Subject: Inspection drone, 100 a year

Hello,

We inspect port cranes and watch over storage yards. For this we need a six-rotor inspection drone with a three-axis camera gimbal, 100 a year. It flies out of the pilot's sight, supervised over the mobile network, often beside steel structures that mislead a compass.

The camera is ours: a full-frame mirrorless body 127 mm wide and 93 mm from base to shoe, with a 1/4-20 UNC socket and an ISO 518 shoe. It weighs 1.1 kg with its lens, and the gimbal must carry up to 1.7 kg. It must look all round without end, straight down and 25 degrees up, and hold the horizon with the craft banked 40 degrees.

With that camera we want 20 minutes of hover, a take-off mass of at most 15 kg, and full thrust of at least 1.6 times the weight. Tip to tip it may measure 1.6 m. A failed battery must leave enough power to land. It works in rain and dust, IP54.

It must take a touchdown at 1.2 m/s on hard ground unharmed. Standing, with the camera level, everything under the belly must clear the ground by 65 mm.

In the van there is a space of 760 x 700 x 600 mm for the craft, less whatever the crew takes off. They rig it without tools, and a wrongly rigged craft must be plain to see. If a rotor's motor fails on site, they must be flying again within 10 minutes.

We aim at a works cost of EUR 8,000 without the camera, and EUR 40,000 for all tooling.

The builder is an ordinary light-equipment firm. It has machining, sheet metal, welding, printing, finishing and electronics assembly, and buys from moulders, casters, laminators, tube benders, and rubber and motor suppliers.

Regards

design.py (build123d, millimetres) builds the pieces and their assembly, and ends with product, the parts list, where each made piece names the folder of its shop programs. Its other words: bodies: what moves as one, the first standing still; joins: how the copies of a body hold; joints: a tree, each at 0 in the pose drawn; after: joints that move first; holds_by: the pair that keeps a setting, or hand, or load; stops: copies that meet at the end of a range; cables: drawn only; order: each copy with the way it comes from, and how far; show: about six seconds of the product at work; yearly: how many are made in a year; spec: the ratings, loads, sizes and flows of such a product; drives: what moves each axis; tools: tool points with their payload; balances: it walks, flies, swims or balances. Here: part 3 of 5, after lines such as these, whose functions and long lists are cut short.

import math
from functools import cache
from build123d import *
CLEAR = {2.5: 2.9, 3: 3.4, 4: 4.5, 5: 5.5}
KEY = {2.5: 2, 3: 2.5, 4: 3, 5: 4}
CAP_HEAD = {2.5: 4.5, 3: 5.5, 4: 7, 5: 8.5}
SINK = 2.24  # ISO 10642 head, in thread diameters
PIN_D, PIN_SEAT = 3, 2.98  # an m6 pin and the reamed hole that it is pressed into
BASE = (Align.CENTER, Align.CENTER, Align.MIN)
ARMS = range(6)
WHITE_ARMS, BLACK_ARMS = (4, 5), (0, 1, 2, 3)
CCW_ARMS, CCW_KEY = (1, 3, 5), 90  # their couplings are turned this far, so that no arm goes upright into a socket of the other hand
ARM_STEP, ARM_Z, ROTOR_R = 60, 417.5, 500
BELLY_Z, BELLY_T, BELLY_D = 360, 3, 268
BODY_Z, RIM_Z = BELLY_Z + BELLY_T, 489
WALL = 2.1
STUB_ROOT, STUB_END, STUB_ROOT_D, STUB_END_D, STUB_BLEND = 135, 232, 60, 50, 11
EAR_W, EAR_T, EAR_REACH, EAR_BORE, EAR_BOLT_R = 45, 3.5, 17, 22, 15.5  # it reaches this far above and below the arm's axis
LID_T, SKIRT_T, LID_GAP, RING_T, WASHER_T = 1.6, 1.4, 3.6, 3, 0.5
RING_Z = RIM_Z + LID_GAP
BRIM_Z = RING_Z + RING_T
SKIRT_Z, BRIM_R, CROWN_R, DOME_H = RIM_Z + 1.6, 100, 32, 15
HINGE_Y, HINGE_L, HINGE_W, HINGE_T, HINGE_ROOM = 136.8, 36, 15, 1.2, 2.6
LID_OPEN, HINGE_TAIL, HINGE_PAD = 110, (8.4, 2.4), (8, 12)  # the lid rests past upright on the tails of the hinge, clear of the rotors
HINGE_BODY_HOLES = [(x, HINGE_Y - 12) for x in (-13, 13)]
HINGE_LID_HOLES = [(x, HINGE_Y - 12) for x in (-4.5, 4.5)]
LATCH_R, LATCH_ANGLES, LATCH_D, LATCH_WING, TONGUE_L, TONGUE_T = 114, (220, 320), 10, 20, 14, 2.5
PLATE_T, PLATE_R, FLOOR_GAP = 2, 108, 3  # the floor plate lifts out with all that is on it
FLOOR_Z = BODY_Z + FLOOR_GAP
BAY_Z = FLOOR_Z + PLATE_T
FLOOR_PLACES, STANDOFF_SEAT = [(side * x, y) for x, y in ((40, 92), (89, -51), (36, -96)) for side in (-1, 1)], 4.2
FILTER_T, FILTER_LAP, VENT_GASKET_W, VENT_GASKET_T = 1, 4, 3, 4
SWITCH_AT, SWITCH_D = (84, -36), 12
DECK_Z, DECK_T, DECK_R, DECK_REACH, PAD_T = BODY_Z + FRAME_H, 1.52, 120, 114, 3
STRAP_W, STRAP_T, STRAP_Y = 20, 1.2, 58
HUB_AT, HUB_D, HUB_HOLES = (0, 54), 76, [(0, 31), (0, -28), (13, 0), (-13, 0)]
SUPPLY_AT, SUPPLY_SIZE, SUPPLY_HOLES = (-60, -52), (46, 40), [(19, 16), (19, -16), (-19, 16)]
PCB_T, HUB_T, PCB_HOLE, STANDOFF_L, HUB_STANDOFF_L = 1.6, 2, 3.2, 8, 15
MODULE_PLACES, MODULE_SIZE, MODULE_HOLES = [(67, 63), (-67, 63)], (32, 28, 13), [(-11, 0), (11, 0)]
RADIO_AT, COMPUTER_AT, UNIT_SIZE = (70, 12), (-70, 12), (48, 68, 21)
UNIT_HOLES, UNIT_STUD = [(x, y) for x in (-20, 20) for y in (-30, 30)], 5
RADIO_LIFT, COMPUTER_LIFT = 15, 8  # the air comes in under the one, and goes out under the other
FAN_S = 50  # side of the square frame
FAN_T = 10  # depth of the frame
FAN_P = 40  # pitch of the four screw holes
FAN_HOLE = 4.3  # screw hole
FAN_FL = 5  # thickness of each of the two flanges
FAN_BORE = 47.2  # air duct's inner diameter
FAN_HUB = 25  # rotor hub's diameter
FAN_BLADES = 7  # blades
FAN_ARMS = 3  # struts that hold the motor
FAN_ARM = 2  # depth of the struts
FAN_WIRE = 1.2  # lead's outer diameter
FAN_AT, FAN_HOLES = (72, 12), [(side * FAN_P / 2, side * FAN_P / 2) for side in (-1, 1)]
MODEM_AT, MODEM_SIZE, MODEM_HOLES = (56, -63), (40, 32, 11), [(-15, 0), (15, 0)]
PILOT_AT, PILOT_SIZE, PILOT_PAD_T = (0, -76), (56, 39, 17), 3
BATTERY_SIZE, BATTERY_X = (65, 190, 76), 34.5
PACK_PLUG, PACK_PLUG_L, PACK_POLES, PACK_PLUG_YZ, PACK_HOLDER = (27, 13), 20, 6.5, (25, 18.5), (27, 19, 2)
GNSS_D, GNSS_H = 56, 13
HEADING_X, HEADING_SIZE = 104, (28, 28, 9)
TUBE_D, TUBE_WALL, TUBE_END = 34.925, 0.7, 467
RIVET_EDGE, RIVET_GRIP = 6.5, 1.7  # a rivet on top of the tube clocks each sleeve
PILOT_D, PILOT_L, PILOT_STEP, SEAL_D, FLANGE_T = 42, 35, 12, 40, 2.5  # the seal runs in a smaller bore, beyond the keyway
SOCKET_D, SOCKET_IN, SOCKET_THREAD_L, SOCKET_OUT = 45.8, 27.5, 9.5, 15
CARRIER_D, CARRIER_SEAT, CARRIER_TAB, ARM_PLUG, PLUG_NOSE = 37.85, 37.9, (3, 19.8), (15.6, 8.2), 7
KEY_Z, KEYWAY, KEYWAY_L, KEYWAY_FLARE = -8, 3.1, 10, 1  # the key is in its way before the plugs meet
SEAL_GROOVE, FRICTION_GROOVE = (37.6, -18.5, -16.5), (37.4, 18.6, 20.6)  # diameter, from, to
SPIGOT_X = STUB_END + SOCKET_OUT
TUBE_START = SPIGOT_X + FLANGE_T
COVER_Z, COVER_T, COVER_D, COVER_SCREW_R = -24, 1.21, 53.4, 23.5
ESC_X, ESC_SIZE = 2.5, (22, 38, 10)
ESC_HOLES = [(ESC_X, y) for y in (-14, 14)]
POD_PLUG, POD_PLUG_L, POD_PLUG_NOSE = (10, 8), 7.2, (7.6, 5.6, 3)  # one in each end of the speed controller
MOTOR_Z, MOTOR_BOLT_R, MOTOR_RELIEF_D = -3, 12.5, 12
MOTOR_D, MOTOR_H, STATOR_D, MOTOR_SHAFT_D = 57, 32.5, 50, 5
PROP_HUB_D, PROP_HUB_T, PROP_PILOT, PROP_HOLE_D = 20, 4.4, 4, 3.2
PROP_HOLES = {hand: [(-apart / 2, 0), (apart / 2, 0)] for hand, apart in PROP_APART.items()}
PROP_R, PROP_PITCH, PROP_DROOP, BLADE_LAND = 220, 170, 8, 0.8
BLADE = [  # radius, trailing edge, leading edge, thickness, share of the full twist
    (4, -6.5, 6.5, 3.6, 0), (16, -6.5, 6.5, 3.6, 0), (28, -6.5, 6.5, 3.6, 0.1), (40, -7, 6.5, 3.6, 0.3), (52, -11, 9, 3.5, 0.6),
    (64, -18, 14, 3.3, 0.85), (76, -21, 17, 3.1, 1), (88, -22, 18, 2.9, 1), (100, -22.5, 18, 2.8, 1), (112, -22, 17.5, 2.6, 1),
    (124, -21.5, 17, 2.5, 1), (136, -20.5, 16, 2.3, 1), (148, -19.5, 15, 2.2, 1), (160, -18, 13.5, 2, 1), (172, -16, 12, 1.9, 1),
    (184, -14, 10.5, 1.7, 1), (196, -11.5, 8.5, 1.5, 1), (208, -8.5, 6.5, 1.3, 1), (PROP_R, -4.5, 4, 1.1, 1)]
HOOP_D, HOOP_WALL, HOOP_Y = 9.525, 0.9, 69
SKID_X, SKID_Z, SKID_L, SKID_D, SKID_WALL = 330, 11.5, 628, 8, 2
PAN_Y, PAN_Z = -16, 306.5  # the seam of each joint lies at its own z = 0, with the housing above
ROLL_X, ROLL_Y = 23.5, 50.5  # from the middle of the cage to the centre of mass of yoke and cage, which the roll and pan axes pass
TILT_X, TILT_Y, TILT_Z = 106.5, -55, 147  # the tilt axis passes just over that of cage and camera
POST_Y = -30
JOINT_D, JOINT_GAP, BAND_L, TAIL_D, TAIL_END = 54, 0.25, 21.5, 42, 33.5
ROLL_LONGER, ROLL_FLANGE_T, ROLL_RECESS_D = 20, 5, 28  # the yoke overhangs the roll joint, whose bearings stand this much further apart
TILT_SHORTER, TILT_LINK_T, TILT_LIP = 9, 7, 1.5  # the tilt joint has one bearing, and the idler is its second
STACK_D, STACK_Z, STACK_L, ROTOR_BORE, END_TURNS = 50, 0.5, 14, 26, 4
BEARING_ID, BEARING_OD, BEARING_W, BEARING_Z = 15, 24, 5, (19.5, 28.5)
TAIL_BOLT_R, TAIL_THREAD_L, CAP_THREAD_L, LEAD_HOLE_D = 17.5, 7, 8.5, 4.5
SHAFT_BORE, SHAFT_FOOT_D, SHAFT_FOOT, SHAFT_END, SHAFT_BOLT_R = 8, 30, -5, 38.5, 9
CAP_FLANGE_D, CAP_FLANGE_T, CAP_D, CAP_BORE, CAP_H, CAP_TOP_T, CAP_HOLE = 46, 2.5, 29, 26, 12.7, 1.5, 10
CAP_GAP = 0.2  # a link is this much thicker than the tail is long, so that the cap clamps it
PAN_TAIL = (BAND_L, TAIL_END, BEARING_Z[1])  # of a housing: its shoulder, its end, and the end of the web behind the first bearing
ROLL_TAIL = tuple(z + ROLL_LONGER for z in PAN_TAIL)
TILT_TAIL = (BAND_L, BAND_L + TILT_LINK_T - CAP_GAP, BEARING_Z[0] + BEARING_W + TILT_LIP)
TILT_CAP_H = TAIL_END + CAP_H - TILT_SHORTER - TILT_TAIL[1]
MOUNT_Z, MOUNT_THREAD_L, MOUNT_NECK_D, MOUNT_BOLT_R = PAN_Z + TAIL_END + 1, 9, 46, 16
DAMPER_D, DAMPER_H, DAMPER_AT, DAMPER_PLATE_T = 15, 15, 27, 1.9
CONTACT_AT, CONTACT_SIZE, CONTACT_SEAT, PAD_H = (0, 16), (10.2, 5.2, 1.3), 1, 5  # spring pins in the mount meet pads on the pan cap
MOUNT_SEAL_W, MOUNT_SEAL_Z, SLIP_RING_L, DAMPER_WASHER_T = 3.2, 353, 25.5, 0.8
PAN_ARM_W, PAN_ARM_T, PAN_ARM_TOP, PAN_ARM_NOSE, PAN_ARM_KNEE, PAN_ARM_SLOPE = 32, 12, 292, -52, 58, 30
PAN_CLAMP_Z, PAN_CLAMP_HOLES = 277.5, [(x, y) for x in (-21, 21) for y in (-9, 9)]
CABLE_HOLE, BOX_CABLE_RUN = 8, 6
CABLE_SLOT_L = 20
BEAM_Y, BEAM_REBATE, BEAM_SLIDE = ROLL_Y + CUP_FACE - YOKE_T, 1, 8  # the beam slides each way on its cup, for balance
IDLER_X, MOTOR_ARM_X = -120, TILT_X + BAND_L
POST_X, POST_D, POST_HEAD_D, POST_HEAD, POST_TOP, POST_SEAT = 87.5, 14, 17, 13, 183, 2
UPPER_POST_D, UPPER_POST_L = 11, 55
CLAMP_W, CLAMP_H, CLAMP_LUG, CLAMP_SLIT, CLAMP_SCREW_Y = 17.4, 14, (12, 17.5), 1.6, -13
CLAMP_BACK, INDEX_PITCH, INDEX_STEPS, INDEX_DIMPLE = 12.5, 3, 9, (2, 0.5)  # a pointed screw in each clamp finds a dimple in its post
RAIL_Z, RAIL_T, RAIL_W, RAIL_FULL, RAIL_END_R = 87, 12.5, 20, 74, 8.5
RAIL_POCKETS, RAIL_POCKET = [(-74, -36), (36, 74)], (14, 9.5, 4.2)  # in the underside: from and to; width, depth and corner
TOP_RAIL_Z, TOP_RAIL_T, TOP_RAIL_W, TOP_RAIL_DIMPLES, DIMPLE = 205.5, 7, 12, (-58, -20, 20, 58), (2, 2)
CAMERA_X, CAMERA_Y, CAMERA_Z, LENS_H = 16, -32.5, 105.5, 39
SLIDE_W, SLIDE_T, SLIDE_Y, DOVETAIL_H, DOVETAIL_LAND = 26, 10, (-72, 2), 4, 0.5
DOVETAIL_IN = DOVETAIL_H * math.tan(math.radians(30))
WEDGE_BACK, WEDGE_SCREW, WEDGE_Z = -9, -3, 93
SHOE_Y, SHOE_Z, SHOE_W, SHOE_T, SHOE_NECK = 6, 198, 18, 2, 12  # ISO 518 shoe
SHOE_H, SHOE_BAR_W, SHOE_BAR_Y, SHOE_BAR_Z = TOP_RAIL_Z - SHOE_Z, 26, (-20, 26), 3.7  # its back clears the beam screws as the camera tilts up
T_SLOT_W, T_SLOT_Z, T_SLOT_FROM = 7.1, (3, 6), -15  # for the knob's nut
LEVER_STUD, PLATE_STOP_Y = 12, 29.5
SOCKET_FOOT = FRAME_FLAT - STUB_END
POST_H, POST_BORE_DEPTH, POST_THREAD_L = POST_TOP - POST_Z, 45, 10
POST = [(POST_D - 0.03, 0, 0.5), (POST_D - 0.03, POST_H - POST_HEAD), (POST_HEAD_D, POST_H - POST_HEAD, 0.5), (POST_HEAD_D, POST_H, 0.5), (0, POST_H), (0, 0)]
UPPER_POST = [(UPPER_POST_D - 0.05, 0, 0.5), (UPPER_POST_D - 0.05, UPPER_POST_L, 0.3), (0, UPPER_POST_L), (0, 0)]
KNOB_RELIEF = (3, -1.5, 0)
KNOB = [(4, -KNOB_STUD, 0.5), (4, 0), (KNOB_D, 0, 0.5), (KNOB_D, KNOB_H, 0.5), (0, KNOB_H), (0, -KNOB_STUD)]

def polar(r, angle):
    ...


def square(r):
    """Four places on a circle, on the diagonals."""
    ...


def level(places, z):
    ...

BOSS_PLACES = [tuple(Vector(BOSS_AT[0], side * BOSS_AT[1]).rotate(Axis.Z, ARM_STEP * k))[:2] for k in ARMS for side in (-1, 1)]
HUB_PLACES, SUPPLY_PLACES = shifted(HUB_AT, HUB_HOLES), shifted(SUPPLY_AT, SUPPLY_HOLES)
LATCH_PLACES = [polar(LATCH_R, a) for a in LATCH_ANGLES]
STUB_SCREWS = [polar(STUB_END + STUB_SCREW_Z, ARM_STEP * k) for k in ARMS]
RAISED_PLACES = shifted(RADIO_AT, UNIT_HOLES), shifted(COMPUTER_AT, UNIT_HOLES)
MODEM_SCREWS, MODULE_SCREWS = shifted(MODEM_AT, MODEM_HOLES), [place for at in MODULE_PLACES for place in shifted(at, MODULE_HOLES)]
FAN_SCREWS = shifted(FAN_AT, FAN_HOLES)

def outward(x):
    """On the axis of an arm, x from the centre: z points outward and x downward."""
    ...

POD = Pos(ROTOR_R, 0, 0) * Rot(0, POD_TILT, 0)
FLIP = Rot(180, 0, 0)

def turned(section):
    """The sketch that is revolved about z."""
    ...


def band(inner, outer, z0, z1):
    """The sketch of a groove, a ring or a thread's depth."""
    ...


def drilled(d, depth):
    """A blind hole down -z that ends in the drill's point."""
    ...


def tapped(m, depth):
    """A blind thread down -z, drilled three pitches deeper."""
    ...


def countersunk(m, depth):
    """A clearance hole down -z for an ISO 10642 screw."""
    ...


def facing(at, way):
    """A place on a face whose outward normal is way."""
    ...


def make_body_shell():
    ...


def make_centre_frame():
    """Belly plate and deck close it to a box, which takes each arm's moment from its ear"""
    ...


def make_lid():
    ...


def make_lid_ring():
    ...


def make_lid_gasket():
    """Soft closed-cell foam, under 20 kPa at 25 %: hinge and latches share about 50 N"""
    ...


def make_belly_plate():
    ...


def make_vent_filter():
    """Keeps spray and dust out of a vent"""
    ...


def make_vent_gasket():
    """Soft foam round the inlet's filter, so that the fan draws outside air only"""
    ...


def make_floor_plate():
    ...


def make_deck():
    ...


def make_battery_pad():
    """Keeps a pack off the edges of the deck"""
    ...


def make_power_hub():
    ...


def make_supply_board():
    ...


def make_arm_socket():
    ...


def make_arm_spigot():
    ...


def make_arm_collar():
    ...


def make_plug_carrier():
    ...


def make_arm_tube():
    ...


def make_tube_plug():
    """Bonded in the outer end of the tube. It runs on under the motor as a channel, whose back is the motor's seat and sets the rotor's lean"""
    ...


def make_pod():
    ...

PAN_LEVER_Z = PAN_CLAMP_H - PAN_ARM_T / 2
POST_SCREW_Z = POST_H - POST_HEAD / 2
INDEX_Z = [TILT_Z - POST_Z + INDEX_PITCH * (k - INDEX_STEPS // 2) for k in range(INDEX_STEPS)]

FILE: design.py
def make_cage_post():
    with BuildPart() as post:
        revolve(turned(POST), Axis.Z)
        with Locations((0, 0, POST_H)):
            drilled(UPPER_POST_D, POST_BORE_DEPTH)
        with Locations(FLIP):
            tapped(5, POST_THREAD_L)
        with Locations(facing((0, POST_HEAD_D / 2, POST_SCREW_Z), (0, 1, 0))):
            Hole(3 / 2, 5)
        with Locations(*[facing((0, POST_D / 2, z), (0, 1, 0)) for z in INDEX_Z]):
            drilled(*INDEX_DIMPLE)  # both clamps take the same one, which keeps the two ends of the tilt axis in line
    return post.part

def make_upper_post():
    with BuildPart() as post:
        revolve(turned(UPPER_POST), Axis.Z)
        with Locations((0, 0, UPPER_POST_L)):
            tapped(4, POST_THREAD_L)
    return post.part


SLIDE_Z = CAMERA_Z - SLIDE_T
POST_ENDS = [(-POST_X, 0), (POST_X, 0)]
RAIL_BORE, RAIL_SINK, WEDGE_SLOT = 9, 5.2, (CAMERA_X - SLIDE_W / 2 + 0.2, WEDGE_Z - 0.5)  # the slot's side and floor
SLIDE_TOE = CAMERA_X + SLIDE_W / 2 + DOVETAIL_LAND * DOVETAIL_IN / DOVETAIL_H
SLIDE_LIP = SLIDE_TOE - (RAIL_Z + RAIL_T - SLIDE_Z) * DOVETAIL_IN / DOVETAIL_H


def make_bottom_rail():
    floor, slot_floor = SLIDE_Z - RAIL_Z, WEDGE_SLOT[1] - RAIL_Z
    with BuildPart() as rail:
        with BuildSketch():
            Rectangle(2 * RAIL_FULL, RAIL_W)
            with Locations(*POST_ENDS):
                Circle(RAIL_END_R)
            for side in (-1, 1):
                Polygon(*[(side * x, side * y) for x, y in ((RAIL_FULL, -RAIL_W / 2), (POST_X + 1, -RAIL_END_R + 0.06), (POST_X + 1, RAIL_END_R - 0.06), (RAIL_FULL, RAIL_W / 2))], align=None)
        extrude(amount=RAIL_T)
        with BuildSketch(Plane.XZ):
            Polygon((WEDGE_BACK, slot_floor), (WEDGE_SLOT[0], slot_floor), (WEDGE_SLOT[0], floor), (SLIDE_TOE, floor), (SLIDE_LIP, RAIL_T), (WEDGE_BACK, RAIL_T),
                    align=None)  # dovetail and the wedge's slot
        extrude(amount=RAIL_W, both=True, mode=Mode.SUBTRACT)
        with BuildSketch():
            for start, end in RAIL_POCKETS:
                with Locations((start, 0)):
                    RectangleRounded(end - start, RAIL_POCKET[0], RAIL_POCKET[2], align=(Align.MIN, Align.CENTER))
        extrude(amount=RAIL_POCKET[1], mode=Mode.SUBTRACT)
        with Locations((WEDGE_SCREW, 0)):
            Hole(CLEAR[4] / 2)
        with Locations(*level(POST_ENDS, RAIL_T)):
            Hole(POST_D / 2, POST_SEAT)
        with Locations(*[Pos(p) * FLIP for p in POST_ENDS]):
            CounterBoreHole(CLEAR[5] / 2, RAIL_BORE / 2, RAIL_SINK)
    return rail.part


SHOE_SLOT = 30


def make_top_rail():
    with BuildPart() as rail:
        with BuildSketch():
            RectangleRounded(2 * POST_X + TOP_RAIL_W, TOP_RAIL_W, 3)
            with Locations((CAMERA_X, 0)):
                SlotCenterToCenter(SHOE_SLOT, CLEAR[4], mode=Mode.SUBTRACT)
        extrude(amount=TOP_RAIL_T)
        with Locations(*level(POST_ENDS, TOP_RAIL_T)):
            countersunk(4, TOP_RAIL_T)
        with Locations(*[facing((x, -TOP_RAIL_W / 2, TOP_RAIL_T / 2), (0, -1, 0)) for x in TOP_RAIL_DIMPLES]):
            drilled(*DIMPLE)
    return rail.part


TRIPOD_SLOT = (24, 6.6, 13, 5)  # travel, width, the head's width and depth


def make_camera_plate():
    with BuildPart() as plate:
        with Locations((0, SLIDE_Y[0] - CAMERA_Y)):
            Box(SLIDE_W, SLIDE_Y[1] - SLIDE_Y[0], SLIDE_T, align=(Align.CENTER, Align.MIN, Align.MIN))
        with BuildSketch(Plane.XZ):
            notch = Polygon((SLIDE_W / 2, DOVETAIL_LAND), (SLIDE_W / 2, DOVETAIL_LAND + DOVETAIL_H), (SLIDE_W / 2 - DOVETAIL_IN, DOVETAIL_LAND + DOVETAIL_H), align=None)
            mirror(notch, Plane.YZ)
        extrude(amount=100, both=True, mode=Mode.SUBTRACT)
        for width, depth in ((TRIPOD_SLOT[1], SLIDE_T), TRIPOD_SLOT[2:]):
            with BuildSketch():
                SlotCenterToCenter(TRIPOD_SLOT[0], width, rotation=90)  # for the 1/4-20 UNC camera screw
            extrude(amount=depth, mode=Mode.SUBTRACT)
        with Locations(Pos(0, PLATE_STOP_Y) * FLIP):
            tapped(3, TAIL_THREAD_L)  # its screw keeps a loose plate from sliding out forward
    return plate.part


WEDGE_H = RAIL_Z + RAIL_T - WEDGE_Z


def make_plate_wedge():
    """Drawn down by its lever, it locks the camera plate in the dovetail; its section lies in x and y."""
    toe, rise = CAMERA_X - SLIDE_W / 2, SLIDE_Z + DOVETAIL_LAND - WEDGE_Z
    nose = toe + (WEDGE_H - 0.4 - rise) * DOVETAIL_IN / DOVETAIL_H
    with BuildPart() as wedge:
        with BuildSketch():
            Polygon((WEDGE_BACK, 0), (toe - rise * DOVETAIL_IN / DOVETAIL_H, 0), (nose, WEDGE_H - 0.4), (nose, WEDGE_H), (WEDGE_BACK, WEDGE_H), align=None)
        extrude(amount=RAIL_W / 2 - 1, both=True)
        with Locations(facing((WEDGE_SCREW, 0, 0), (0, 1, 0))):
            Hole(4 / 2, WEDGE_H)
    return wedge.part


def make_shoe_foot():
    """Its bar slides on the knob's nut, so that it follows the camera fore and aft."""
    front, back = SHOE_BAR_Y
    with BuildPart() as foot:
        Box(SHOE_W, SHOE_W, SHOE_T, align=BASE)
        with Locations((0, back, SHOE_T)):
            Box(SHOE_NECK, back + SHOE_W / 2, SHOE_H - SHOE_T, align=(Align.CENTER, Align.MAX, Align.MIN))
        with Locations((0, back, SHOE_BAR_Z)):
            Box(SHOE_BAR_W, back - front, SHOE_H - SHOE_BAR_Z, align=(Align.CENTER, Align.MAX, Align.MIN))
        for width, top in ((T_SLOT_W, T_SLOT_Z[1]), (CLEAR[4], SHOE_H)):
            with BuildSketch(Plane.XY.offset(T_SLOT_Z[0])):
                SlotCenterPoint((0, back), (0, T_SLOT_FROM), width)
            extrude(amount=top - T_SLOT_Z[0], mode=Mode.SUBTRACT)
    return foot.part


def make_shoe_knob():
    with BuildPart() as knob:
        revolve(turned(KNOB), Axis.Z)
        revolve(band(KNOB_RELIEF[0], 4.2, *KNOB_RELIEF[1:]), Axis.Z, mode=Mode.SUBTRACT)
    return knob.part


# Bought parts


@cache
def screw(standard, m, length):
    shank = [(0, -length), (m, -length, 0.1 * m)]
    head, top, key = {
        "ISO4762": ([(m, 0), (CAP_HEAD.get(m), 0), (CAP_HEAD.get(m), m, 0.1 * m), (0, m)], m, KEY.get(m)),
        "ISO7380": ([(m, 0), (1.9 * m, 0), (1.9 * m, 0.12 * m), (1.5 * m, 0.38 * m), (0.9 * m, 0.55 * m), (0, 0.55 * m)], 0.55 * m, 0.65 * m),
        "ISO10642": ([(m, -0.62 * m), (SINK * m, 0), (0, 0)], 0, 0.65 * m),
        "ISO4026": ([(m, 0), (0, 0)], 0, m / 2),
        "TAPPING": ([(m, 0), (1.9 * m, 0), (1.9 * m, 0.45 * m), (1.3 * m, 0.82 * m), (0, 0.82 * m)], 0.82 * m, 0.7 * m)}[standard]
    with BuildPart() as fastener:
        revolve(turned(shank + head), Axis.Z)
        with BuildSketch(Plane.XY.offset(top)):
            RegularPolygon(key / 2, 6, major_radius=False)
        extrude(amount=-0.4 * m, mode=Mode.SUBTRACT)
    return fastener.part


def hex_nut(m, flats, height):
    with BuildPart() as nut:
        with BuildSketch():
            RegularPolygon(flats / 2, 6, major_radius=False)
            Circle(m / 2, mode=Mode.SUBTRACT)
        extrude(amount=height)
    return nut.part


def ring(inner, outer, height, edge=0):
    with BuildPart() as round_part:
        revolve(turned([p + (edge,) * bool(edge) for p in ((inner, 0), (outer, 0), (outer, height), (inner, height))]), Axis.Z)
    return round_part.part


def sleeving(hole, length):
    """Lines a hole that cables pass through."""
    return ring(hole - 1, hole - 0.04, length)


def make_arm_sleeve():
    """Lines the slot in the pan arm."""
    with BuildPart() as sleeve:
        with BuildSketch():
            SlotOverall(CABLE_SLOT_L - 0.04, CABLE_HOLE - 0.04, rotation=90)
            SlotOverall(CABLE_SLOT_L - 1, CABLE_HOLE - 1, rotation=90, mode=Mode.SUBTRACT)
        extrude(amount=4)
    return sleeve.part


def dowel(d, length):
    with BuildPart() as pin:
        revolve(turned([(0, 0), (d, 0, d / 10), (d, length, d / 10), (0, length)]), Axis.Z)
    return pin.part


def o_ring(bore, cord):
    with BuildPart() as seal:
        Torus((bore + cord) / 2, cord / 2)
    return seal.part


def make_blind_rivet():
    """As set, with the rest of its mandrel."""
    with BuildPart() as rivet:
        revolve(turned([(0, -RIVET_GRIP - 4.2), (2.8, -RIVET_GRIP - 4.2, 0.6), (2.8, -RIVET_GRIP - 3), (4.3, -RIVET_GRIP - 1.2), (4.3, -RIVET_GRIP), (3, -RIVET_GRIP),
                        (3, 0), (6.3, 0), (6.3, 0.45), (4, 1.1), (2, 1.3), (2, 0.4), (0, 0.4)]), Axis.Z)
    return rivet.part


def make_index_screw():
    """z = 0 is where its cone is as wide as a dimple."""
    d = INDEX_DIMPLE[0]
    with BuildPart() as index:
        revolve(turned([(0, 0.4 - d / 2), (0.8, 0.4 - d / 2), (3, (3 - d) / 2), (3, 6.4 - d / 2, 0.3), (0, 6.4 - d / 2)]), Axis.Z)
        with BuildSketch(Plane.XY.offset(6.4 - d / 2)):
            RegularPolygon(0.75, 6, major_radius=False)
        extrude(amount=-2, mode=Mode.SUBTRACT)
    return index.part


def stud_standoff(length):
    with BuildPart() as standoff:
        with BuildSketch():
            RegularPolygon(5.5 / 2, 6, major_radius=False)
        extrude(amount=length)
        Hole(3 / 2, 5)
        with Locations((0, 0, length)):
            Cylinder(3 / 2, UNIT_STUD, align=BASE)
    return standoff.part


def make_floor_standoff():
    with BuildPart() as standoff:
        shank = STANDOFF_SEAT + 0.06
        revolve(turned([(0, -BELLY_T), (shank, -BELLY_T, 0.3), (shank, 0), (5.5, 0), (5.5, FLOOR_GAP), (3, FLOOR_GAP), (3, FLOOR_GAP - 5), (0, FLOOR_GAP - 5)]), Axis.Z)
    return standoff.part


def make_fan_frame():
    with BuildPart() as frame:
        with BuildSketch(Plane.XY, Plane.XY.offset(FAN_T - FAN_FL)):
            RectangleRounded(FAN_S, FAN_S, (FAN_S - FAN_P) * 0.42)
        extrude(amount=FAN_FL)
        with Locations((0, 0, FAN_T / 2)):
            Cylinder(FAN_S / 2 - 0.2, FAN_T)
            Cylinder(FAN_BORE / 2, FAN_T, mode=Mode.SUBTRACT)
        with Locations((0, 0, FAN_ARM / 2)):
            Cylinder(FAN_HUB / 2, FAN_ARM)  # motor's base, with the circuit board inside
        reach = (FAN_BORE + 1 - FAN_HUB) / 2 + 1
        for k in range(FAN_ARMS):
            with Locations(Location((0, 0, 0), (0, 0, 360 / FAN_ARMS * k - 90)) * Location((FAN_HUB / 2 - 1 + reach / 2, 0, FAN_ARM / 2))):
                Box(reach, 2 * FAN_WIRE + 1.4, FAN_ARM)
        with Locations(*[(x, y, FAN_T / 2) for x in (-FAN_P / 2, FAN_P / 2) for y in (-FAN_P / 2, FAN_P / 2)]):
            Cylinder(FAN_HOLE / 2, FAN_T, mode=Mode.SUBTRACT)
        with Locations((0, -FAN_HUB / 2 + 1 - FAN_S / 2, FAN_WIRE / 2)):
            Box(2 * FAN_WIRE + 0.1, FAN_S, FAN_WIRE + 0.1, mode=Mode.SUBTRACT)  # the leads' channel, out through the flange
    return frame.part


def make_fan_rotor():
    low, high = FAN_ARM + 0.4, FAN_T - 0.5
    tall, tip = high - low - 0.8, FAN_BORE / 2 - 0.012 * FAN_S - 0.1
    with BuildPart() as blade:
        for r, lean in ((FAN_HUB / 2 - 0.6, 48), (tip + 2, 28)):
            c, s = math.cos(math.radians(lean)), math.sin(math.radians(lean))
            half = tall / s / 2 * 0.94
            with BuildSketch(Plane((r, 0, (low + high) / 2), (0, c, s), (1, 0, 0))):
                with BuildLine():
                    ThreePointArc((-half, 0), (0, half * 0.14 + 0.5 + FAN_S / 150), (half, 0))
                    ThreePointArc((half, 0), (0, half * 0.14), (-half, 0))
                make_face()
        loft()
        with Locations((0, 0, (low + high) / 2)):
            Cylinder(tip, high - low, mode=Mode.INTERSECT)
    with BuildPart() as rotor:
        with Locations((0, 0, (low + high) / 2)):
            Cylinder(FAN_HUB / 2, high - low)
        fillet(rotor.edges().group_by(Axis.Z)[-1], FAN_HUB * 0.04)
        for k in range(FAN_BLADES):
            add(blade.part.rotate(Axis.Z, 360 / FAN_BLADES * k))
    return rotor.part


def make_fan_leads():
    start, end = -FAN_HUB / 2 + 0.9, -FAN_S / 2 - 12  # the first 12 mm of about 300
    with BuildPart() as leads:
        with Locations(*[Location((x, (start + end) / 2, FAN_WIRE / 2), (90, 0, 0)) for x in (-FAN_WIRE / 2, FAN_WIRE / 2)]):
            Cylinder(FAN_WIRE / 2 - 0.02, start - end)
    return leads.part


def make_clamp_lever():
    with BuildPart() as lever:
        revolve(turned([(0, -LEVER_STUD), (4, -LEVER_STUD, 0.4), (4, 0), (8.5, 0, 0.4), (8.5, 10.5, 0.6), (0, 10.5)]), Axis.Z)
        with BuildSketch(Plane.XY.offset(6.5)):
            with Locations((9, 0)):
                SlotOverall(20, 5.5)
        extrude(amount=3.5)
    return lever.part


def make_motor_base():
    with BuildPart() as base:
        with BuildSketch():
            Circle(STATOR_D / 2 - 0.5)
            with PolarLocations(STATOR_D / 2 - 0.5, 4):
                Circle(8.3, mode=Mode.SUBTRACT)
        extrude(amount=4)
        Cylinder(9, 23, align=BASE)  # bearing tube
        revolve(turned([(0, 0), (13, 0), (13, 6), (11, 6), (11, 19), (13, 19), (13, 23), (0, 23)]), Axis.Z, mode=Mode.SUBTRACT)
        with Locations(*square(MOTOR_BOLT_R)):
            Hole(3 / 2, 4)
    return base.part


def make_motor_windings():
    with BuildPart() as stator:
        revolve(turned([(18, 8), (30, 8), (30, 5.5, 1), (STATOR_D - 3, 5.5, 1), (STATOR_D - 3, 8), (STATOR_D, 8), (STATOR_D, 20), (STATOR_D - 3, 20),
                        (STATOR_D - 3, 22.5, 1), (30, 22.5, 1), (30, 20), (18, 20)]), Axis.Z)
        with PolarLocations(STATOR_D / 2 - 4, 12):
            Box(11, 1.6, 50, mode=Mode.SUBTRACT)  # between the coils
    return stator.part


def motor_bell(hand):
    section = [(0, 1), (MOTOR_SHAFT_D + 2, 1), (MOTOR_SHAFT_D + 2, 1.9), (MOTOR_SHAFT_D - 0.02, 1.9), (MOTOR_SHAFT_D - 0.02, 23.1), (7, 23.1), (7, 25), (22, 25), (22, 26),
               (STATOR_D + 0.6, 23.5), (STATOR_D + 0.6, 5), (MOTOR_D, 5), (MOTOR_D, 25.3), (24, 29), (PROP_HUB_D - 2, MOTOR_H), (PROP_PILOT, MOTOR_H),
               (PROP_PILOT, MOTOR_H + 9.5, 0.5), (0, MOTOR_H + 9.5)]
    with BuildPart() as bell:
        revolve(turned(section), Axis.Z)
        with BuildSketch(Plane.XY.offset(23)):
            with PolarLocations(18.5, 6, 30):
                RectangleRounded(11, 12, 3)  # air windows between the spokes
        extrude(amount=8, mode=Mode.SUBTRACT)
        with Locations(*level(PROP_HOLES[hand], MOTOR_H)):
            Hole(3 / 2, 6)
    return bell.part


def blade_line(r, trail, lead, thick, twist, hand):
    """Points across a blade from the leading to the trailing edge, each with the thickness there."""
    slope = twist * PROP_PITCH / (2 * math.pi * r)
    middle = PROP_HUB_T / 2 - PROP_DROOP * (r / PROP_R) ** 2
    line = []
    for s, full in ((0, 0), (0.08, 0.6), (0.2, 0.93), (0.35, 1), (0.55, 0.86), (0.78, 0.5), (1, 0)):
        y = lead + (trail - lead) * s
        camber = 0.035 * twist * (lead - trail) * 4 * s * (1 - s)
        line.append((Vector(r, hand * y, middle + slope * y + camber), BLADE_LAND + (thick - BLADE_LAND) * full))
    return line


def blade_section(row, hand):
    line = blade_line(*row, hand)
    upper, lower = ([p + Vector(0, 0, side * t / 2) for p, t in line] for side in (1, -1))
    steps = list(range(len(line)))
    return Wire([Edge.make_spline(upper, parameters=steps), Edge.make_line(upper[-1], lower[-1]),
                 Edge.make_spline(lower[::-1], parameters=steps), Edge.make_line(lower[0], upper[0])])


def propeller(hand):
    with BuildPart() as blades:
        Cylinder(PROP_HUB_D / 2, PROP_HUB_T, align=BASE)
        with PolarLocations(0, 2):
            add(Solid.make_loft([blade_section(row, hand) for row in BLADE]))
        Hole((PROP_PILOT + 0.05) / 2, 2 * PROP_HUB_T)
        with Locations(*PROP_HOLES[hand]):
            Hole(PROP_HOLE_D / 2, 2 * PROP_HUB_T)
    return blades.part


def make_propeller_ccw():
    return propeller(1)


def make_propeller_cw():
    return propeller(-1)


ESC_PLUGS = [Pos(-ESC_X, side * ESC_SIZE[1] / 2, ESC_SIZE[2] / 2) * Rot(-90 * side, 0, 0) for side in (-1, 1)]  # for the feed and for the motor


def make_speed_controller():
    with BuildPart() as unit:
        with BuildSketch():
            RectangleRounded(*ESC_SIZE[:2], 3)
        extrude(amount=ESC_SIZE[2])
        with Locations(*[(0, y) for _, y in ESC_HOLES]):
            Hole(2.5 / 2, 5)
        with Locations(*ESC_PLUGS):
            Box(POD_PLUG_NOSE[0] - 0.04, POD_PLUG_NOSE[1] - 0.04, 2 * POD_PLUG_NOSE[2], mode=Mode.SUBTRACT)
    return unit.part


def make_pod_plug():
    with BuildPart() as plug:
        add(plug_body(POD_PLUG, POD_PLUG_L))
        Box(*POD_PLUG_NOSE, align=(Align.CENTER, Align.CENTER, Align.MAX))
    return plug.part


def plug_body(size, length):
    with BuildPart() as body:
        with BuildSketch():
            RectangleRounded(*size, 2)
        extrude(amount=length)
    return body.part


def connector(size, length, male, play=0.1):
    """Half a two-pole plug whose mating face is z = 0; the female half has the nose."""
    with BuildPart() as nose:
        add(plug_body([v - 2.4 + play * male for v in size], PLUG_NOSE + 0.2 * male))
        if not male:
            chamfer(nose.edges().group_by(Axis.Z)[-1], 0.6)
    with BuildPart() as half:
        with Locations((0, 0, 0 if male else -length)):
            add(plug_body(size, length))
        add(nose.part, mode=Mode.SUBTRACT if male else Mode.ADD)
    return half.part


def contact_block(height, pins=0):
    """Two rows of four contacts; the spring pins stand out below it."""
    with BuildPart() as block:
        with BuildSketch():
            RectangleRounded(*CONTACT_SIZE)
        extrude(amount=height)
        if pins:
            with GridLocations(2.54, 2.54, 4, 2):
                Cylinder(0.5, pins, align=(Align.CENTER, Align.CENTER, Align.MAX))
    return block.part


def make_battery():
    with BuildPart() as pack:
        Box(*BATTERY_SIZE, align=BASE)
        fillet(pack.edges(), 5)
    return pack.part


def make_battery_strap():
    w, h = BATTERY_SIZE[0], BATTERY_SIZE[2] + PAD_T + DECK_T
    with BuildPart() as strap:
        with BuildSketch(Plane.XZ) as loop:
            with Locations((0, h / 2 - PAD_T - DECK_T)):
                Rectangle(w + 2 * STRAP_T, h + 2 * STRAP_T)
                Rectangle(w, h, mode=Mode.SUBTRACT)
            for inner, r in ((True, 5), (False, 5 + STRAP_T)):
                fillet([v for v in loop.vertices() if abs(v.Y - BATTERY_SIZE[2] - STRAP_T * (not inner)) < 0.01 and abs(v.X) > w / 2 - 0.01], r)
        extrude(amount=STRAP_W / 2, both=True)
    return strap.part


def cased_unit(size, holes=()):
    with BuildPart() as unit:
        with BuildSketch():
            RectangleRounded(*size[:2], 3)
        extrude(amount=size[2])
        chamfer(unit.edges().group_by(Axis.Z)[-1], 0.6)
        for place in holes:
            with Locations(place):
                Hole(3 / 2, 6)
    return unit.part


def make_radio():
    with BuildPart() as radio:
        add(cased_unit(UNIT_SIZE, UNIT_HOLES))
        with BuildSketch(Plane.XY.offset(UNIT_SIZE[2])):
            with Locations((0, 18)):
                Circle(11)
                with GridLocations(3, 1, 7, 1):
                    Rectangle(1.8, 24, mode=Mode.INTERSECT)  # grille over its fan
        extrude(amount=-2, mode=Mode.SUBTRACT)
    return radio.part


def make_computer():
    with BuildPart() as computer:
        add(cased_unit(UNIT_SIZE, UNIT_HOLES))
        with Locations((0, 0, UNIT_SIZE[2])):
            with GridLocations(5, 1, 8, 1):
                Box(3, UNIT_SIZE[1] + 2, 12, mode=Mode.SUBTRACT)  # cooling fins
    return computer.part


def make_gnss_receiver():
    with BuildPart() as puck:
        Cylinder(GNSS_D / 2, GNSS_H, align=BASE)
        fillet(puck.edges().group_by(Axis.Z)[0], 3)
    return puck.part


def make_arming_switch():
    with BuildPart() as switch:
        revolve(turned([(0, -1.5), (8, -1.5), (8, -1.2), (9, -1.2), (9, -1.5), (14, -1.5, 0.8), (14, 0), (SWITCH_D, 0), (SWITCH_D, 14), (10, 14), (10, 18), (0, 18)]), Axis.Z)
        with Locations(*[(x, y, 18) for x in (-2.5, 2.5) for y in (-1.5, 1.5)]):
            Box(0.6, 1.8, 4, align=BASE)  # two for each contact
    return switch.part


HINGE_R, HINGE_MIDDLE = LID_GAP / 2, 16


def make_hinge_fixed_leaf():
    """Two wings on the pin, each with a tail that stops the lid; it lies about the pin."""
    wing, (reach, thick), brim = (HINGE_L - HINGE_MIDDLE) / 2 - 0.1, HINGE_TAIL, BRIM_Z + LID_T - RIM_Z - HINGE_R
    pad = [Vector(-y, brim + z).rotate(Axis.Z, -LID_OPEN) for y, z in ((HINGE_PAD[1], thick), (HINGE_PAD[1], 0), (HINGE_PAD[0], 0))]
    with BuildPart() as leaf:
        with BuildSketch(Plane.YZ):
            Polygon((0, -thick / 2), (reach + thick, -thick / 2), *pad, (reach, thick / 2), (0, thick / 2), align=None)
        extrude(amount=HINGE_L / 2, both=True)
        Box(HINGE_MIDDLE + 0.2, 2 * HINGE_W, 2 * HINGE_W, mode=Mode.SUBTRACT)
        with GridLocations(HINGE_L - wing, 1, 2, 1):
            Cylinder(HINGE_R - 0.1, wing, rotation=(0, 90, 0))
            with Locations((0, -0.6, -HINGE_R)):
                Box(wing, HINGE_W - 0.6, HINGE_T, align=(Align.CENTER, Align.MAX, Align.MIN))
        Cylinder(0.9, HINGE_L, rotation=(0, 90, 0))
        with Locations(*[(x, y - HINGE_Y, 0) for x, y in HINGE_BODY_HOLES]):
            Hole(2.7 / 2, HINGE_R)
    return leaf.part


def make_hinge_moving_leaf():
    with BuildPart() as leaf:
        Cylinder(HINGE_R - 0.1, HINGE_MIDDLE, rotation=(0, 90, 0))
        with Locations((0, 0, HINGE_R)):
            Box(HINGE_MIDDLE, HINGE_W, 3, align=(Align.CENTER, Align.MAX, Align.MAX))
        Cylinder(0.93, HINGE_L, rotation=(0, 90, 0), mode=Mode.SUBTRACT)
        with Locations(*[(x, y - HINGE_Y, 0) for x, y in HINGE_LID_HOLES]):
            Hole(2.5 / 2, HINGE_R)
    return leaf.part


LATCH_TOP = BRIM_Z + LID_T
LATCH_DROP = LATCH_TOP - RIM_Z + WALL


def make_latch_housing():
    with BuildPart() as housing:
        revolve(turned([(5.06, -8), (LATCH_D, -8), (LATCH_D, 0), (14, 0), (14, 1.2, 0.5), (5.06, 1.2)]), Axis.Z)
    return housing.part


def make_latch_spindle():
    with BuildPart() as spindle:
        revolve(turned([(0, -LATCH_DROP), (8, -LATCH_DROP), (8, -8.05), (5, -8.05), (5, 1.25), (10, 1.25), (10, 2.5), (0, 2.5)]), Axis.Z)
        with BuildSketch(Plane.XY.offset(2)):
            SlotOverall(LATCH_WING, 2.6)
        extrude(amount=3.5)
        with Locations((0, 0, -LATCH_DROP)):
            Box(4.9, 4.9, 2 * TONGUE_T - 0.2)  # square that drives the tongue
            Hole(3 / 2, 5)
    return spindle.part


def make_latch_tongue():
    with BuildPart() as tongue:
        with BuildSketch():
            with Locations((0, (4.5 - TONGUE_L) / 2)):
                SlotOverall(TONGUE_L + 4.5, 9, rotation=90)
        extrude(amount=0.2)
        extrude(tongue.faces().sort_by(Axis.Z)[-1], amount=TONGUE_T - 0.2, taper=58)  # a ramp that draws the lid onto its gasket
        Cylinder(4.5, TONGUE_T, align=BASE)
        Box(5, 5, 3 * TONGUE_T, mode=Mode.SUBTRACT)
    return tongue.part


def make_damper():
    with BuildPart() as damper:
        revolve(turned([(0, 0), (DAMPER_D, 0), (DAMPER_D, 1.5), (DAMPER_D - 1.5, DAMPER_H / 2), (DAMPER_D, DAMPER_H - 1.5), (DAMPER_D, DAMPER_H), (0, DAMPER_H)]), Axis.Z)
        with Locations((0, 0, 0), (0, 0, DAMPER_H)):
            Hole(4 / 2, 5)
    return damper.part


def make_joint_stack():
    with BuildPart() as stack:
        add(ring(35, STACK_D, STACK_L, 0.3))
        with PolarLocations(35 / 2, 18):
            Box(2.4, 1.2, STACK_L, align=BASE, mode=Mode.SUBTRACT)  # slot mouths
    return stack.part


def make_joint_windings():
    with BuildPart() as windings:
        for z in (-END_TURNS, STACK_L):
            with Locations((0, 0, z)):
                add(ring(37.6, 46.8, END_TURNS, 1))
    return windings.part


def make_joint_rotor():
    with BuildPart() as rotor:
        add(ring(ROTOR_BORE, 33.8, STACK_L + 4, 0.3))
        with PolarLocations(33.8 / 2, 20):
            Box(4, 0.5, STACK_L + 4, align=BASE, mode=Mode.SUBTRACT)  # between the magnets
    return rotor.part


def make_slip_ring_body():
    with BuildPart() as body:
        revolve(turned([(5.1, -CAP_TOP_T), (CAP_HOLE - 0.06, -CAP_TOP_T), (CAP_HOLE - 0.06, 0), (20, 0), (20, 1.5), (12.5, 1.5),
                        (12.5, SLIP_RING_L), (0, SLIP_RING_L), (0, SLIP_RING_L - 2), (5.1, SLIP_RING_L - 2)]), Axis.Z)
    return body.part


def make_slip_ring_rotor():
    """The silicone sleeve in the pan shaft grips its stub, and gives where the two are out of line."""
    stub = SHAFT_BORE - 0.8
    with BuildPart() as rotor:
        revolve(turned([(0, -11), (stub, -11, 0.5), (stub, -2), (5, -2), (5, SLIP_RING_L - 2.1), (0, SLIP_RING_L - 2.1)]), Axis.Z)
    return rotor.part


CAMERA_LEFT, CAMERA_RIGHT, CAMERA_FRONT, CAMERA_BACK, CAMERA_TOP, MOUNT_FACE = -77, 50, -16, 24, 73, -20
BAYONET = [(0, -4), (49, -4), (49, -2.5), (46, -2.5), (46, 0)]


def make_camera():
    """Full-frame mirrorless body, about its 1/4-20 UNC socket."""
    width, shoe = CAMERA_RIGHT - CAMERA_LEFT, SHOE_Z - CAMERA_Z
    with BuildPart() as camera:
        with BuildSketch():
            with Locations((CAMERA_LEFT, CAMERA_FRONT)):
                RectangleRounded(width, CAMERA_BACK - CAMERA_FRONT, 7, align=Align.MIN)
        extrude(amount=CAMERA_TOP)
        fillet(camera.edges().group_by(Axis.Z)[-1] + camera.edges().group_by(Axis.Z)[0], 2.5)
        grip = []
        for z, reach, w in ((0.5, 35, 32), (3, 37, 34), (38, 37, 34), (45, 33, 33), (54, 39, 35), (64, 39, 35), (71, 29, 32)):
            with BuildSketch(Plane.XY.offset(z), mode=Mode.PRIVATE) as slice_:
                with Locations((CAMERA_LEFT + 18, 5)):
                    RectangleRounded(w, reach + 5, 12, align=(Align.CENTER, Align.MAX))
            grip.append(slice_.sketch)
        loft(grip, ruled=True)
        finder = []
        for z, w, front in ((66, 58, MOUNT_FACE + 1), (78, 50, MOUNT_FACE), (shoe - 1, 34, MOUNT_FACE + 3)):
            with BuildSketch(Plane.XY.offset(z), mode=Mode.PRIVATE) as slice_:
                with Locations((0, front)):
                    RectangleRounded(w, CAMERA_BACK - 1 - front, 2, align=(Align.CENTER, Align.MIN))
            finder.append(slice_.sketch)
        loft(finder, ruled=True)
        with BuildSketch(Plane.XZ.offset(1 - CAMERA_BACK)):
            with Locations((0, 80)):
                RectangleRounded(38, 25, 7)  # eyecup
        extrude(amount=-12)
        with Locations((3, CAMERA_BACK, 33)):
            Box(78, 5, 54)  # screen
        with Locations((0, SHOE_Y, shoe - 2)):
            Box(22, 21, 5.5, align=BASE)
        with Locations((0, SHOE_Y - SHOE_W / 2 - 0.1, shoe)):
            Box(SHOE_W + 0.2, 22, SHOE_T + 0.05, align=(Align.CENTER, Align.MIN, Align.MIN), mode=Mode.SUBTRACT)
            Box(SHOE_NECK + 0.6, 22, 5, align=(Align.CENTER, Align.MIN, Align.MIN), mode=Mode.SUBTRACT)
        for x, y, d, h in ((-37, 4, 21, 9), (-64, 13, 17, 4), (-58, -20, 13, 1.5), (-58, -20, 8, 3), (-52, -6, 6, 1.5), (-64, -6, 6, 1.5)):
            with Locations((x, y, CAMERA_TOP - 4)):
                Cylinder(d / 2, h + 4, align=BASE)  # dials and buttons
        with Locations((CAMERA_LEFT + 18, -31.5, 58)):
            Cylinder(9, 4, align=BASE)  # front wheel
        with Locations(facing((0, CAMERA_FRONT + 1, LENS_H), (0, -1, 0))):
            Cylinder(31.5, CAMERA_FRONT + 1 - MOUNT_FACE, align=BASE)  # lens mount
        with Locations(facing((0, MOUNT_FACE, LENS_H), (0, -1, 0))):
            add(Solid.revolve(turned([*BAYONET, (0, 0)]), 360, Axis.Z), mode=Mode.SUBTRACT)
        with Locations(facing((-33, CAMERA_FRONT + 1, 17), (0, -1, 0))):
            Cylinder(4, 3.5, align=BASE)  # lens release
        with Locations(facing((-33, CAMERA_FRONT, 66), (0, -1, 0))):
            Hole(2, 0.5)  # window of the focus lamp
        with Locations((CAMERA_LEFT, 0, 66), (CAMERA_RIGHT, 0, 66)):
            Cylinder(3, 7, rotation=(0, 90, 0))  # strap lugs
        with Locations((CAMERA_LEFT, 6, 32)):
            Box(1, 18, 52)  # card door
        Hole(6.35 / 2, 6)
    return camera.part


LENS_L, GLASS_D, HOOD_Z = 100, 52, 92


def make_lens():
    section = [*BAYONET, (61, 0), (61, 6), (64, 6), (72, 14), (72, 24), (71, 24), (71, 25), (76, 28), (76, 38), (75, 38), (75, 39), (78, 39, 0.5), (78, 76, 0.5), (76.5, 76),
               (76.5, HOOD_Z), (73.5, HOOD_Z), (73.5, HOOD_Z + 2), (75, HOOD_Z + 2), (75, LENS_L, 0.5), (71, LENS_L), (71, LENS_L - 3), (66, LENS_L - 3), (66, LENS_L - 4),
               (GLASS_D, LENS_L - 7), (GLASS_D, LENS_L - 9), (GLASS_D + 2, LENS_L - 9), (GLASS_D + 2, LENS_L - 12), (0, LENS_L - 12)]
    with BuildPart() as lens:
        revolve(turned(section), Axis.Z)
        with Locations(*[facing((*polar(61 / 2, 45 * k), 3), (*polar(1, 45 * k), 0)) for k in range(8)]):
            Hole(1, 0.6)  # sunk screws of the mount's ring
    return lens.part


def make_lens_glass():
    with BuildPart() as glass:
        with BuildSketch(Plane.XZ):
            with BuildLine():
                rim = Polyline((0, 8), (0, 0), (GLASS_D / 2 + 1, 0), (GLASS_D / 2 + 1, 3), (GLASS_D / 2, 3), (GLASS_D / 2, 4))
                TangentArc(rim @ 0, rim @ 1, tangent=(1, 0))
            make_face()
        revolve(axis=Axis.Z)
    return glass.part


def make_lens_hood():
    with BuildPart() as hood:
        revolve(turned([(73.5, 0), (81, 0), (83, 8), (93, 60), (90.5, 60), (80, 8), (75, 8), (75, 2), (73.5, 2)]), Axis.Z)
    return hood.part


def make_camera_screw():
    with BuildPart() as tripod:
        revolve(turned([(0, -9.5), (6.35, -9.5, 0.5), (6.35, 0), (12, 0), (12, 3.5, 0.5), (0, 3.5)]), Axis.Z)
        with Locations((0, 0, 3.5)):
            Box(13, 1.6, 3, mode=Mode.SUBTRACT)
    return tripod.part


# Where the pieces stand

UP, DOWN, RIGHT, LEFT, AFT, FORE = (0, 0, 1), (0, 0, -1), (1, 0, 0), (-1, 0, 0), (0, 1, 0), (0, -1, 0)


def frame(at, x, z):
    return Location(Plane(at, x_dir=x, z_dir=z))


def on(places, z, base=Location()):
    """Upright, or as a screw that goes in from above."""
    return [base * Pos(x, y, z) for x, y in places]


def under(places, z, base=Location()):
    return [place * FLIP for place in on(places, z, base)]


ARM_AT = [Rot(0, 0, ARM_STEP * k) * Pos(0, 0, ARM_Z) for k in ARMS]
KEYED = [Rot(0, 0, CCW_KEY * (k in CCW_ARMS)) for k in ARMS]
TUBE_AT, PLUG_AT = ([arm * outward(x) for arm in ARM_AT] for x in (TUBE_START, TUBE_END))
SOCKET_AT, SPIGOT_AT = ([arm * outward(x) * key for arm, key in zip(ARM_AT, KEYED)] for x in (STUB_END, SPIGOT_X))
POD_AT = [arm * POD for arm in ARM_AT]
MOTOR_AT, ESC_AT = [pod * Pos(0, 0, MOTOR_Z) for pod in POD_AT], [pod * Pos(ESC_X, 0, COVER_Z) for pod in POD_AT]

BELL_AT = [motor * Rot(0, 0, angle) for motor, angle in zip(MOTOR_AT, (89, 90, 91, 94, 94, 88))]
PROP_AT = [bell * Pos(0, 0, MOTOR_H) for bell in BELL_AT]
MATING_Z, ARM_PLUG_L = -22, (8, 16)  # lengths of the female and the male half
MODULE_AT, PACK_AT = on(MODULE_PLACES, BAY_Z), on([(BATTERY_X, 0), (-BATTERY_X, 0)], DECK_Z + DECK_T + PAD_T)
PACK_PLUG_AT = [pack * frame((side * ((BATTERY_SIZE[0] + PACK_PLUG[1]) / 2 + PACK_HOLDER[2]), *PACK_PLUG_YZ), UP, AFT) for pack, side in zip(PACK_AT, (1, -1))]
HOLDER_AT = [pack * frame((side * BATTERY_SIZE[0] / 2, PACK_PLUG_YZ[0] - PACK_PLUG_L / 2, PACK_PLUG_YZ[1]), UP, (side, 0, 0)) for pack, side in zip(PACK_AT, (1, -1))]
FAN_OUTLET = Pos(*FAN_AT, BAY_Z + FAN_T) * Rot(0, 180, 0)
RADIO_Z, COMPUTER_Z = BAY_Z + RADIO_LIFT, BAY_Z + COMPUTER_LIFT
HUB_Z, SUPPLY_Z = BAY_Z + HUB_STANDOFF_L, BAY_Z + STANDOFF_L
HINGE_AT = Pos(0, HINGE_Y, RIM_Z + HINGE_R)
LATCH_AT = [Pos(*place, LATCH_TOP) * Rot(0, 0, angle + 90) for place, angle in zip(LATCH_PLACES, LATCH_ANGLES)]
TEE_AT = on([(x, y) for x in (-SKID_X, SKID_X) for y in (-HOOP_Y, HOOP_Y)], SKID_Z)
SKID_AT = [frame((x, 0, SKID_Z), RIGHT, AFT) for x in (-SKID_X, SKID_X)]

YOKE = Pos(-ROLL_X, 0, 0)  # the beam is slid to where both roll and pan balance
PAN, ROLL, TILT = Pos(0, PAN_Y, PAN_Z), frame((0, ROLL_Y, TILT_Z), LEFT, AFT), YOKE * frame((TILT_X, TILT_Y, TILT_Z), FORE, RIGHT)
JOINT_AT = (PAN, ROLL, TILT)
TAIL_AT = [joint * Pos(0, 0, longer) for joint, longer in zip(JOINT_AT, (0, ROLL_LONGER, -TILT_SHORTER))]
CAP_AT = [joint * Pos(0, 0, z) for joint, z in zip(JOINT_AT, (PAN_TAIL[1], ROLL_TAIL[1] + CAP_GAP, TILT_TAIL[1] + CAP_GAP))]
ENCODER_AT = [cap * Pos(0, 0, height - CAP_TOP_T) for cap, height in zip(CAP_AT, (CAP_H, CAP_H, TILT_CAP_H))]
BEARING_AT = [base * Pos(0, 0, z) for ends in ((PAN, PAN), (ROLL, TAIL_AT[1]), (TILT,)) for base, z in zip(ends, BEARING_Z)]
PAD_Z, PINS_L = PAN_Z + TAIL_END + CAP_H - CONTACT_SEAT, 2
CONTACTS_AT, PINS_Z = Pos(0, PAN_Y) * Pos(CONTACT_AT), PAD_Z + PAD_H + PINS_L
CUP_AT = (PAN, ROLL, TILT * Rot(0, 0, 90))
MOUNT_AT, PAN_CLAMP_AT, BOX_AT = Pos(0, PAN_Y, MOUNT_Z), Pos(0, PAN_Y, PAN_CLAMP_Z), TAIL_AT[1] * Pos(0, 0, BAND_L)
PAN_ARM_AT, BEAM_AT = frame((0, 0, 0), AFT, RIGHT), YOKE * frame((0, BEAM_Y, TILT_Z), RIGHT, AFT)
IDLER_AT, MOTOR_ARM_AT = (YOKE * frame((x, TILT_Y, TILT_Z), AFT, RIGHT) for x in (IDLER_X, MOTOR_ARM_X))
CAGE, CAMERA_AT = YOKE * Pos(0, POST_Y), YOKE * Pos(CAMERA_X, CAMERA_Y)
DRIVE_CLAMP_AT, IDLER_CLAMP_AT = CAGE * frame((POST_X, 0, TILT_Z), AFT, RIGHT), CAGE * frame((-POST_X, 0, TILT_Z), AFT, LEFT)
LENS_AT = CAMERA_AT * frame((0, MOUNT_FACE, CAMERA_Z + LENS_H), RIGHT, FORE)
IMU_AT, IMU_SIZE = CAGE * frame((58, RAIL_W / 2, RAIL_Z + RAIL_T / 2), RIGHT, AFT), (22, 11, 5)
CLAMP_LEVER = Pos(CLAMP_SCREW_Y, 0, -CLAMP_LUG[0] / 2) * FLIP
LEVER_AT = [PAN_CLAMP_AT * frame((-PAN_ARM_W / 2 - LEVER_STUD, 0, PAN_LEVER_Z), AFT, LEFT), DRIVE_CLAMP_AT * CLAMP_LEVER * Rot(0, 0, 90),
            IDLER_CLAMP_AT * CLAMP_LEVER * Rot(0, 0, -90), CAGE * Pos(WEDGE_SCREW, 0, RAIL_Z) * FLIP]

if __name__ == "__main__":
    def copies(piece, places):
        return [place * piece for place in places]

    def each(frames, *offsets):
        return [base * offset for base in frames for offset in offsets]

    def lifted(frames, *heights):
        return each(frames, *[Pos(0, 0, z) for z in heights])

    button, cap, sunk = (lambda m, length, kind=kind: screw(kind, m, length) for kind in ("ISO7380", "ISO4762", "ISO10642"))
    arm_tube, pod, carrier = make_arm_tube(), make_pod(), make_plug_carrier()
    pod_plug, tapping = make_pod_plug(), screw("TAPPING", 2.2, 8)

    assembly = Compound(children=[
        Pos(0, 0, ARM_Z) * make_body_shell(),  # Body shell-1
        Pos(0, 0, BELLY_Z) * make_belly_plate(),  # Belly plate-1
        Pos(0, 0, BODY_Z) * make_centre_frame(),  # Centre frame-1
        *copies(button(3, 8), under(BOSS_PLACES, BELLY_Z)),  # Belly screw
        *copies(make_vent_filter(), [Pos(0, 0, BODY_Z), Pos(0, 0, BODY_Z + FILTER_T) * Rot(0, 180, 0)]),  # Vent filter
        Pos(0, 0, BODY_Z) * make_vent_gasket(),  # Vent gasket-1
        *copies(make_floor_standoff(), on(FLOOR_PLACES, BODY_Z)),  # Floor standoff
        Pos(0, 0, FLOOR_Z) * make_floor_plate(),  # Floor plate-1
        *copies(button(3, 6), on(FLOOR_PLACES, BAY_Z)),  # Floor screw
        Pos(0, 0, DECK_Z) * make_deck(),  # Deck-1
        *copies(button(3, 6), on(BOSS_PLACES, DECK_Z + DECK_T)),  # Deck screw
        *copies(make_battery_pad(), lifted(PACK_AT, -PAD_T)),  # Battery pad
        *copies(make_battery(), PACK_AT),  # Battery
        *copies(make_battery_strap(), each(PACK_AT, Pos(0, -STRAP_Y), Pos(0, STRAP_Y))),  # Battery strap
        *copies(plug_body(PACK_HOLDER[:2], PACK_HOLDER[2]), HOLDER_AT),  # Socket holder
        *copies(connector(PACK_PLUG, PACK_PLUG_L, False), PACK_PLUG_AT),  # Battery socket
        *copies(connector(PACK_PLUG, PACK_PLUG_L, True, play=-0.04), PACK_PLUG_AT),  # Battery plug
        *copies(cased_unit(MODULE_SIZE, MODULE_HOLES), MODULE_AT),  # Power module
        *copies(button(3, 6), under(MODULE_SCREWS, FLOOR_Z)),  # Module screw
        *copies(hex_nut(3, 5.5, HUB_STANDOFF_L), on(HUB_PLACES, BAY_Z)),  # Hub standoff
        *copies(hex_nut(3, 5.5, STANDOFF_L), on(SUPPLY_PLACES, BAY_Z)),  # Board standoff
        *copies(stud_standoff(RADIO_LIFT), on(RAISED_PLACES[0], BAY_Z)),  # Radio standoff
        *copies(stud_standoff(COMPUTER_LIFT), on(RAISED_PLACES[1], BAY_Z)),  # Computer standoff
        *copies(button(3, 5), under(HUB_PLACES + SUPPLY_PLACES + RAISED_PLACES[0] + RAISED_PLACES[1], FLOOR_Z)),  # Standoff screw
        FAN_OUTLET * make_fan_frame(),  # Fan frame-1
        FAN_OUTLET * make_fan_rotor(),  # Fan rotor-1
        FAN_OUTLET * make_fan_leads(),  # Fan leads-1
        *copies(button(3, 16), under(FAN_SCREWS, FLOOR_Z)),  # Fan screw
        *copies(hex_nut(3, 5.5, 4), on(FAN_SCREWS, BAY_Z + FAN_T)),  # Fan nut
        Pos(*HUB_AT, HUB_Z) * make_power_hub(),  # Power hub-1
        Pos(*SUPPLY_AT, SUPPLY_Z) * make_supply_board(),  # Supply board-1
        *copies(button(3, 5), on(HUB_PLACES, HUB_Z + HUB_T) + on(SUPPLY_PLACES, SUPPLY_Z + PCB_T)),  # Board screw
        Pos(*RADIO_AT, RADIO_Z) * make_radio(),  # Radio-1
        Pos(*COMPUTER_AT, COMPUTER_Z) * make_computer(),  # Computer-1
        Pos(*MODEM_AT, BAY_Z) * cased_unit(MODEM_SIZE, MODEM_HOLES),  # Modem-1
        *copies(button(3, 6), under(MODEM_SCREWS, FLOOR_Z)),  # Unit screw
        Pos(*PILOT_AT, BAY_Z) * plug_body([v - 4 for v in PILOT_SIZE[:2]], PILOT_PAD_T),  # Damping pad-1
        Pos(*PILOT_AT, BAY_Z + PILOT_PAD_T) * cased_unit(PILOT_SIZE),  # Flight controller-1
        Pos(*SWITCH_AT, BELLY_Z) * make_arming_switch(),  # Arming switch-1
        Pos(*SWITCH_AT, BODY_Z) * hex_nut(SWITCH_D, 14, 2),  # Switch nut-1

        Pos(0, 0, RIM_Z) * make_lid_gasket(),  # Lid gasket-1
        HINGE_AT * make_hinge_fixed_leaf(),  # Hinge fixed leaf-1
        HINGE_AT * make_hinge_moving_leaf(),  # Hinge moving leaf-1
        *copies(button(2.5, 8), on(HINGE_BODY_HOLES, RIM_Z + HINGE_T)),  # Hinge screw
        *copies(hex_nut(2.5, 5, 2.75), under(HINGE_BODY_HOLES, RIM_Z - WALL)),  # Hinge nut
        Pos(0, 0, BRIM_Z) * make_lid(),  # Lid-1
        Pos(0, 0, RING_Z) * make_lid_ring(),  # Lid ring-1
        *copies(ring(2.7, 6, WASHER_T), on(HINGE_LID_HOLES, LATCH_TOP)),  # Lid washer
        *copies(button(2.5, 8), on(HINGE_LID_HOLES, LATCH_TOP + WASHER_T)),  # Lid screw
        Pos(0, 0, BRIM_Z + DOME_H - GNSS_H) * make_gnss_receiver(),  # Antenna unit-1
        *copies(cased_unit(HEADING_SIZE), under([(HEADING_X, 0), (-HEADING_X, 0)], BRIM_Z)),  # Heading antenna
        *copies(make_latch_housing(), LATCH_AT),  # Latch housing
        *copies(hex_nut(LATCH_D, 12, 2), each(LATCH_AT, Pos(0, 0, RING_Z - LATCH_TOP) * FLIP)),  # Latch nut
        *copies(make_latch_spindle(), LATCH_AT),  # Latch spindle
        *copies(make_latch_tongue(), lifted(LATCH_AT, -LATCH_DROP - TONGUE_T)),  # Latch tongue
        *copies(button(3, 6), each(LATCH_AT, Pos(0, 0, -LATCH_DROP - TONGUE_T) * FLIP)),  # Tongue screw

        *copies(make_arm_socket(), SOCKET_AT),  # Arm socket
        *copies(sunk(3, 8), each(SOCKET_AT, *under(square(EAR_BOLT_R), SOCKET_FOOT - EAR_T))),  # Socket screw
        *copies(button(3, 4), on(STUB_SCREWS, ARM_Z + STUB_END_D / 2)),  # Stub screw
        *copies(carrier, lifted(SOCKET_AT, -SOCKET_IN)),  # Socket carrier
        *copies(connector(ARM_PLUG[::-1], ARM_PLUG_L[0], False), lifted(SOCKET_AT, MATING_Z)),  # Arm receptacle
        *copies(connector(ARM_PLUG[::-1], ARM_PLUG_L[1], True), lifted(SOCKET_AT, MATING_Z)),  # Arm plug
        *copies(carrier, lifted(SPIGOT_AT, -PILOT_L)),  # Plug carrier
        *copies(make_arm_spigot(), SPIGOT_AT),  # Arm spigot
        *copies(dowel(PIN_D, 6), each(SPIGOT_AT, facing((-16.8, 0, KEY_Z), LEFT))),  # Arm key
        *copies(o_ring(37, 1.5), lifted(SPIGOT_AT, sum(SEAL_GROOVE[1:]) / 2)),  # Arm seal
        *copies(make_arm_collar(), SOCKET_AT),  # Arm collar
        *copies(o_ring(35, 1.5), lifted(SOCKET_AT, sum(FRICTION_GROOVE[1:]) / 2)),  # Collar ring
        *copies(arm_tube, [TUBE_AT[k] for k in BLACK_ARMS]),  # Black tube
        *copies(arm_tube, [TUBE_AT[k] for k in WHITE_ARMS]),  # White tube
        *copies(make_tube_plug(), PLUG_AT),  # Tube plug
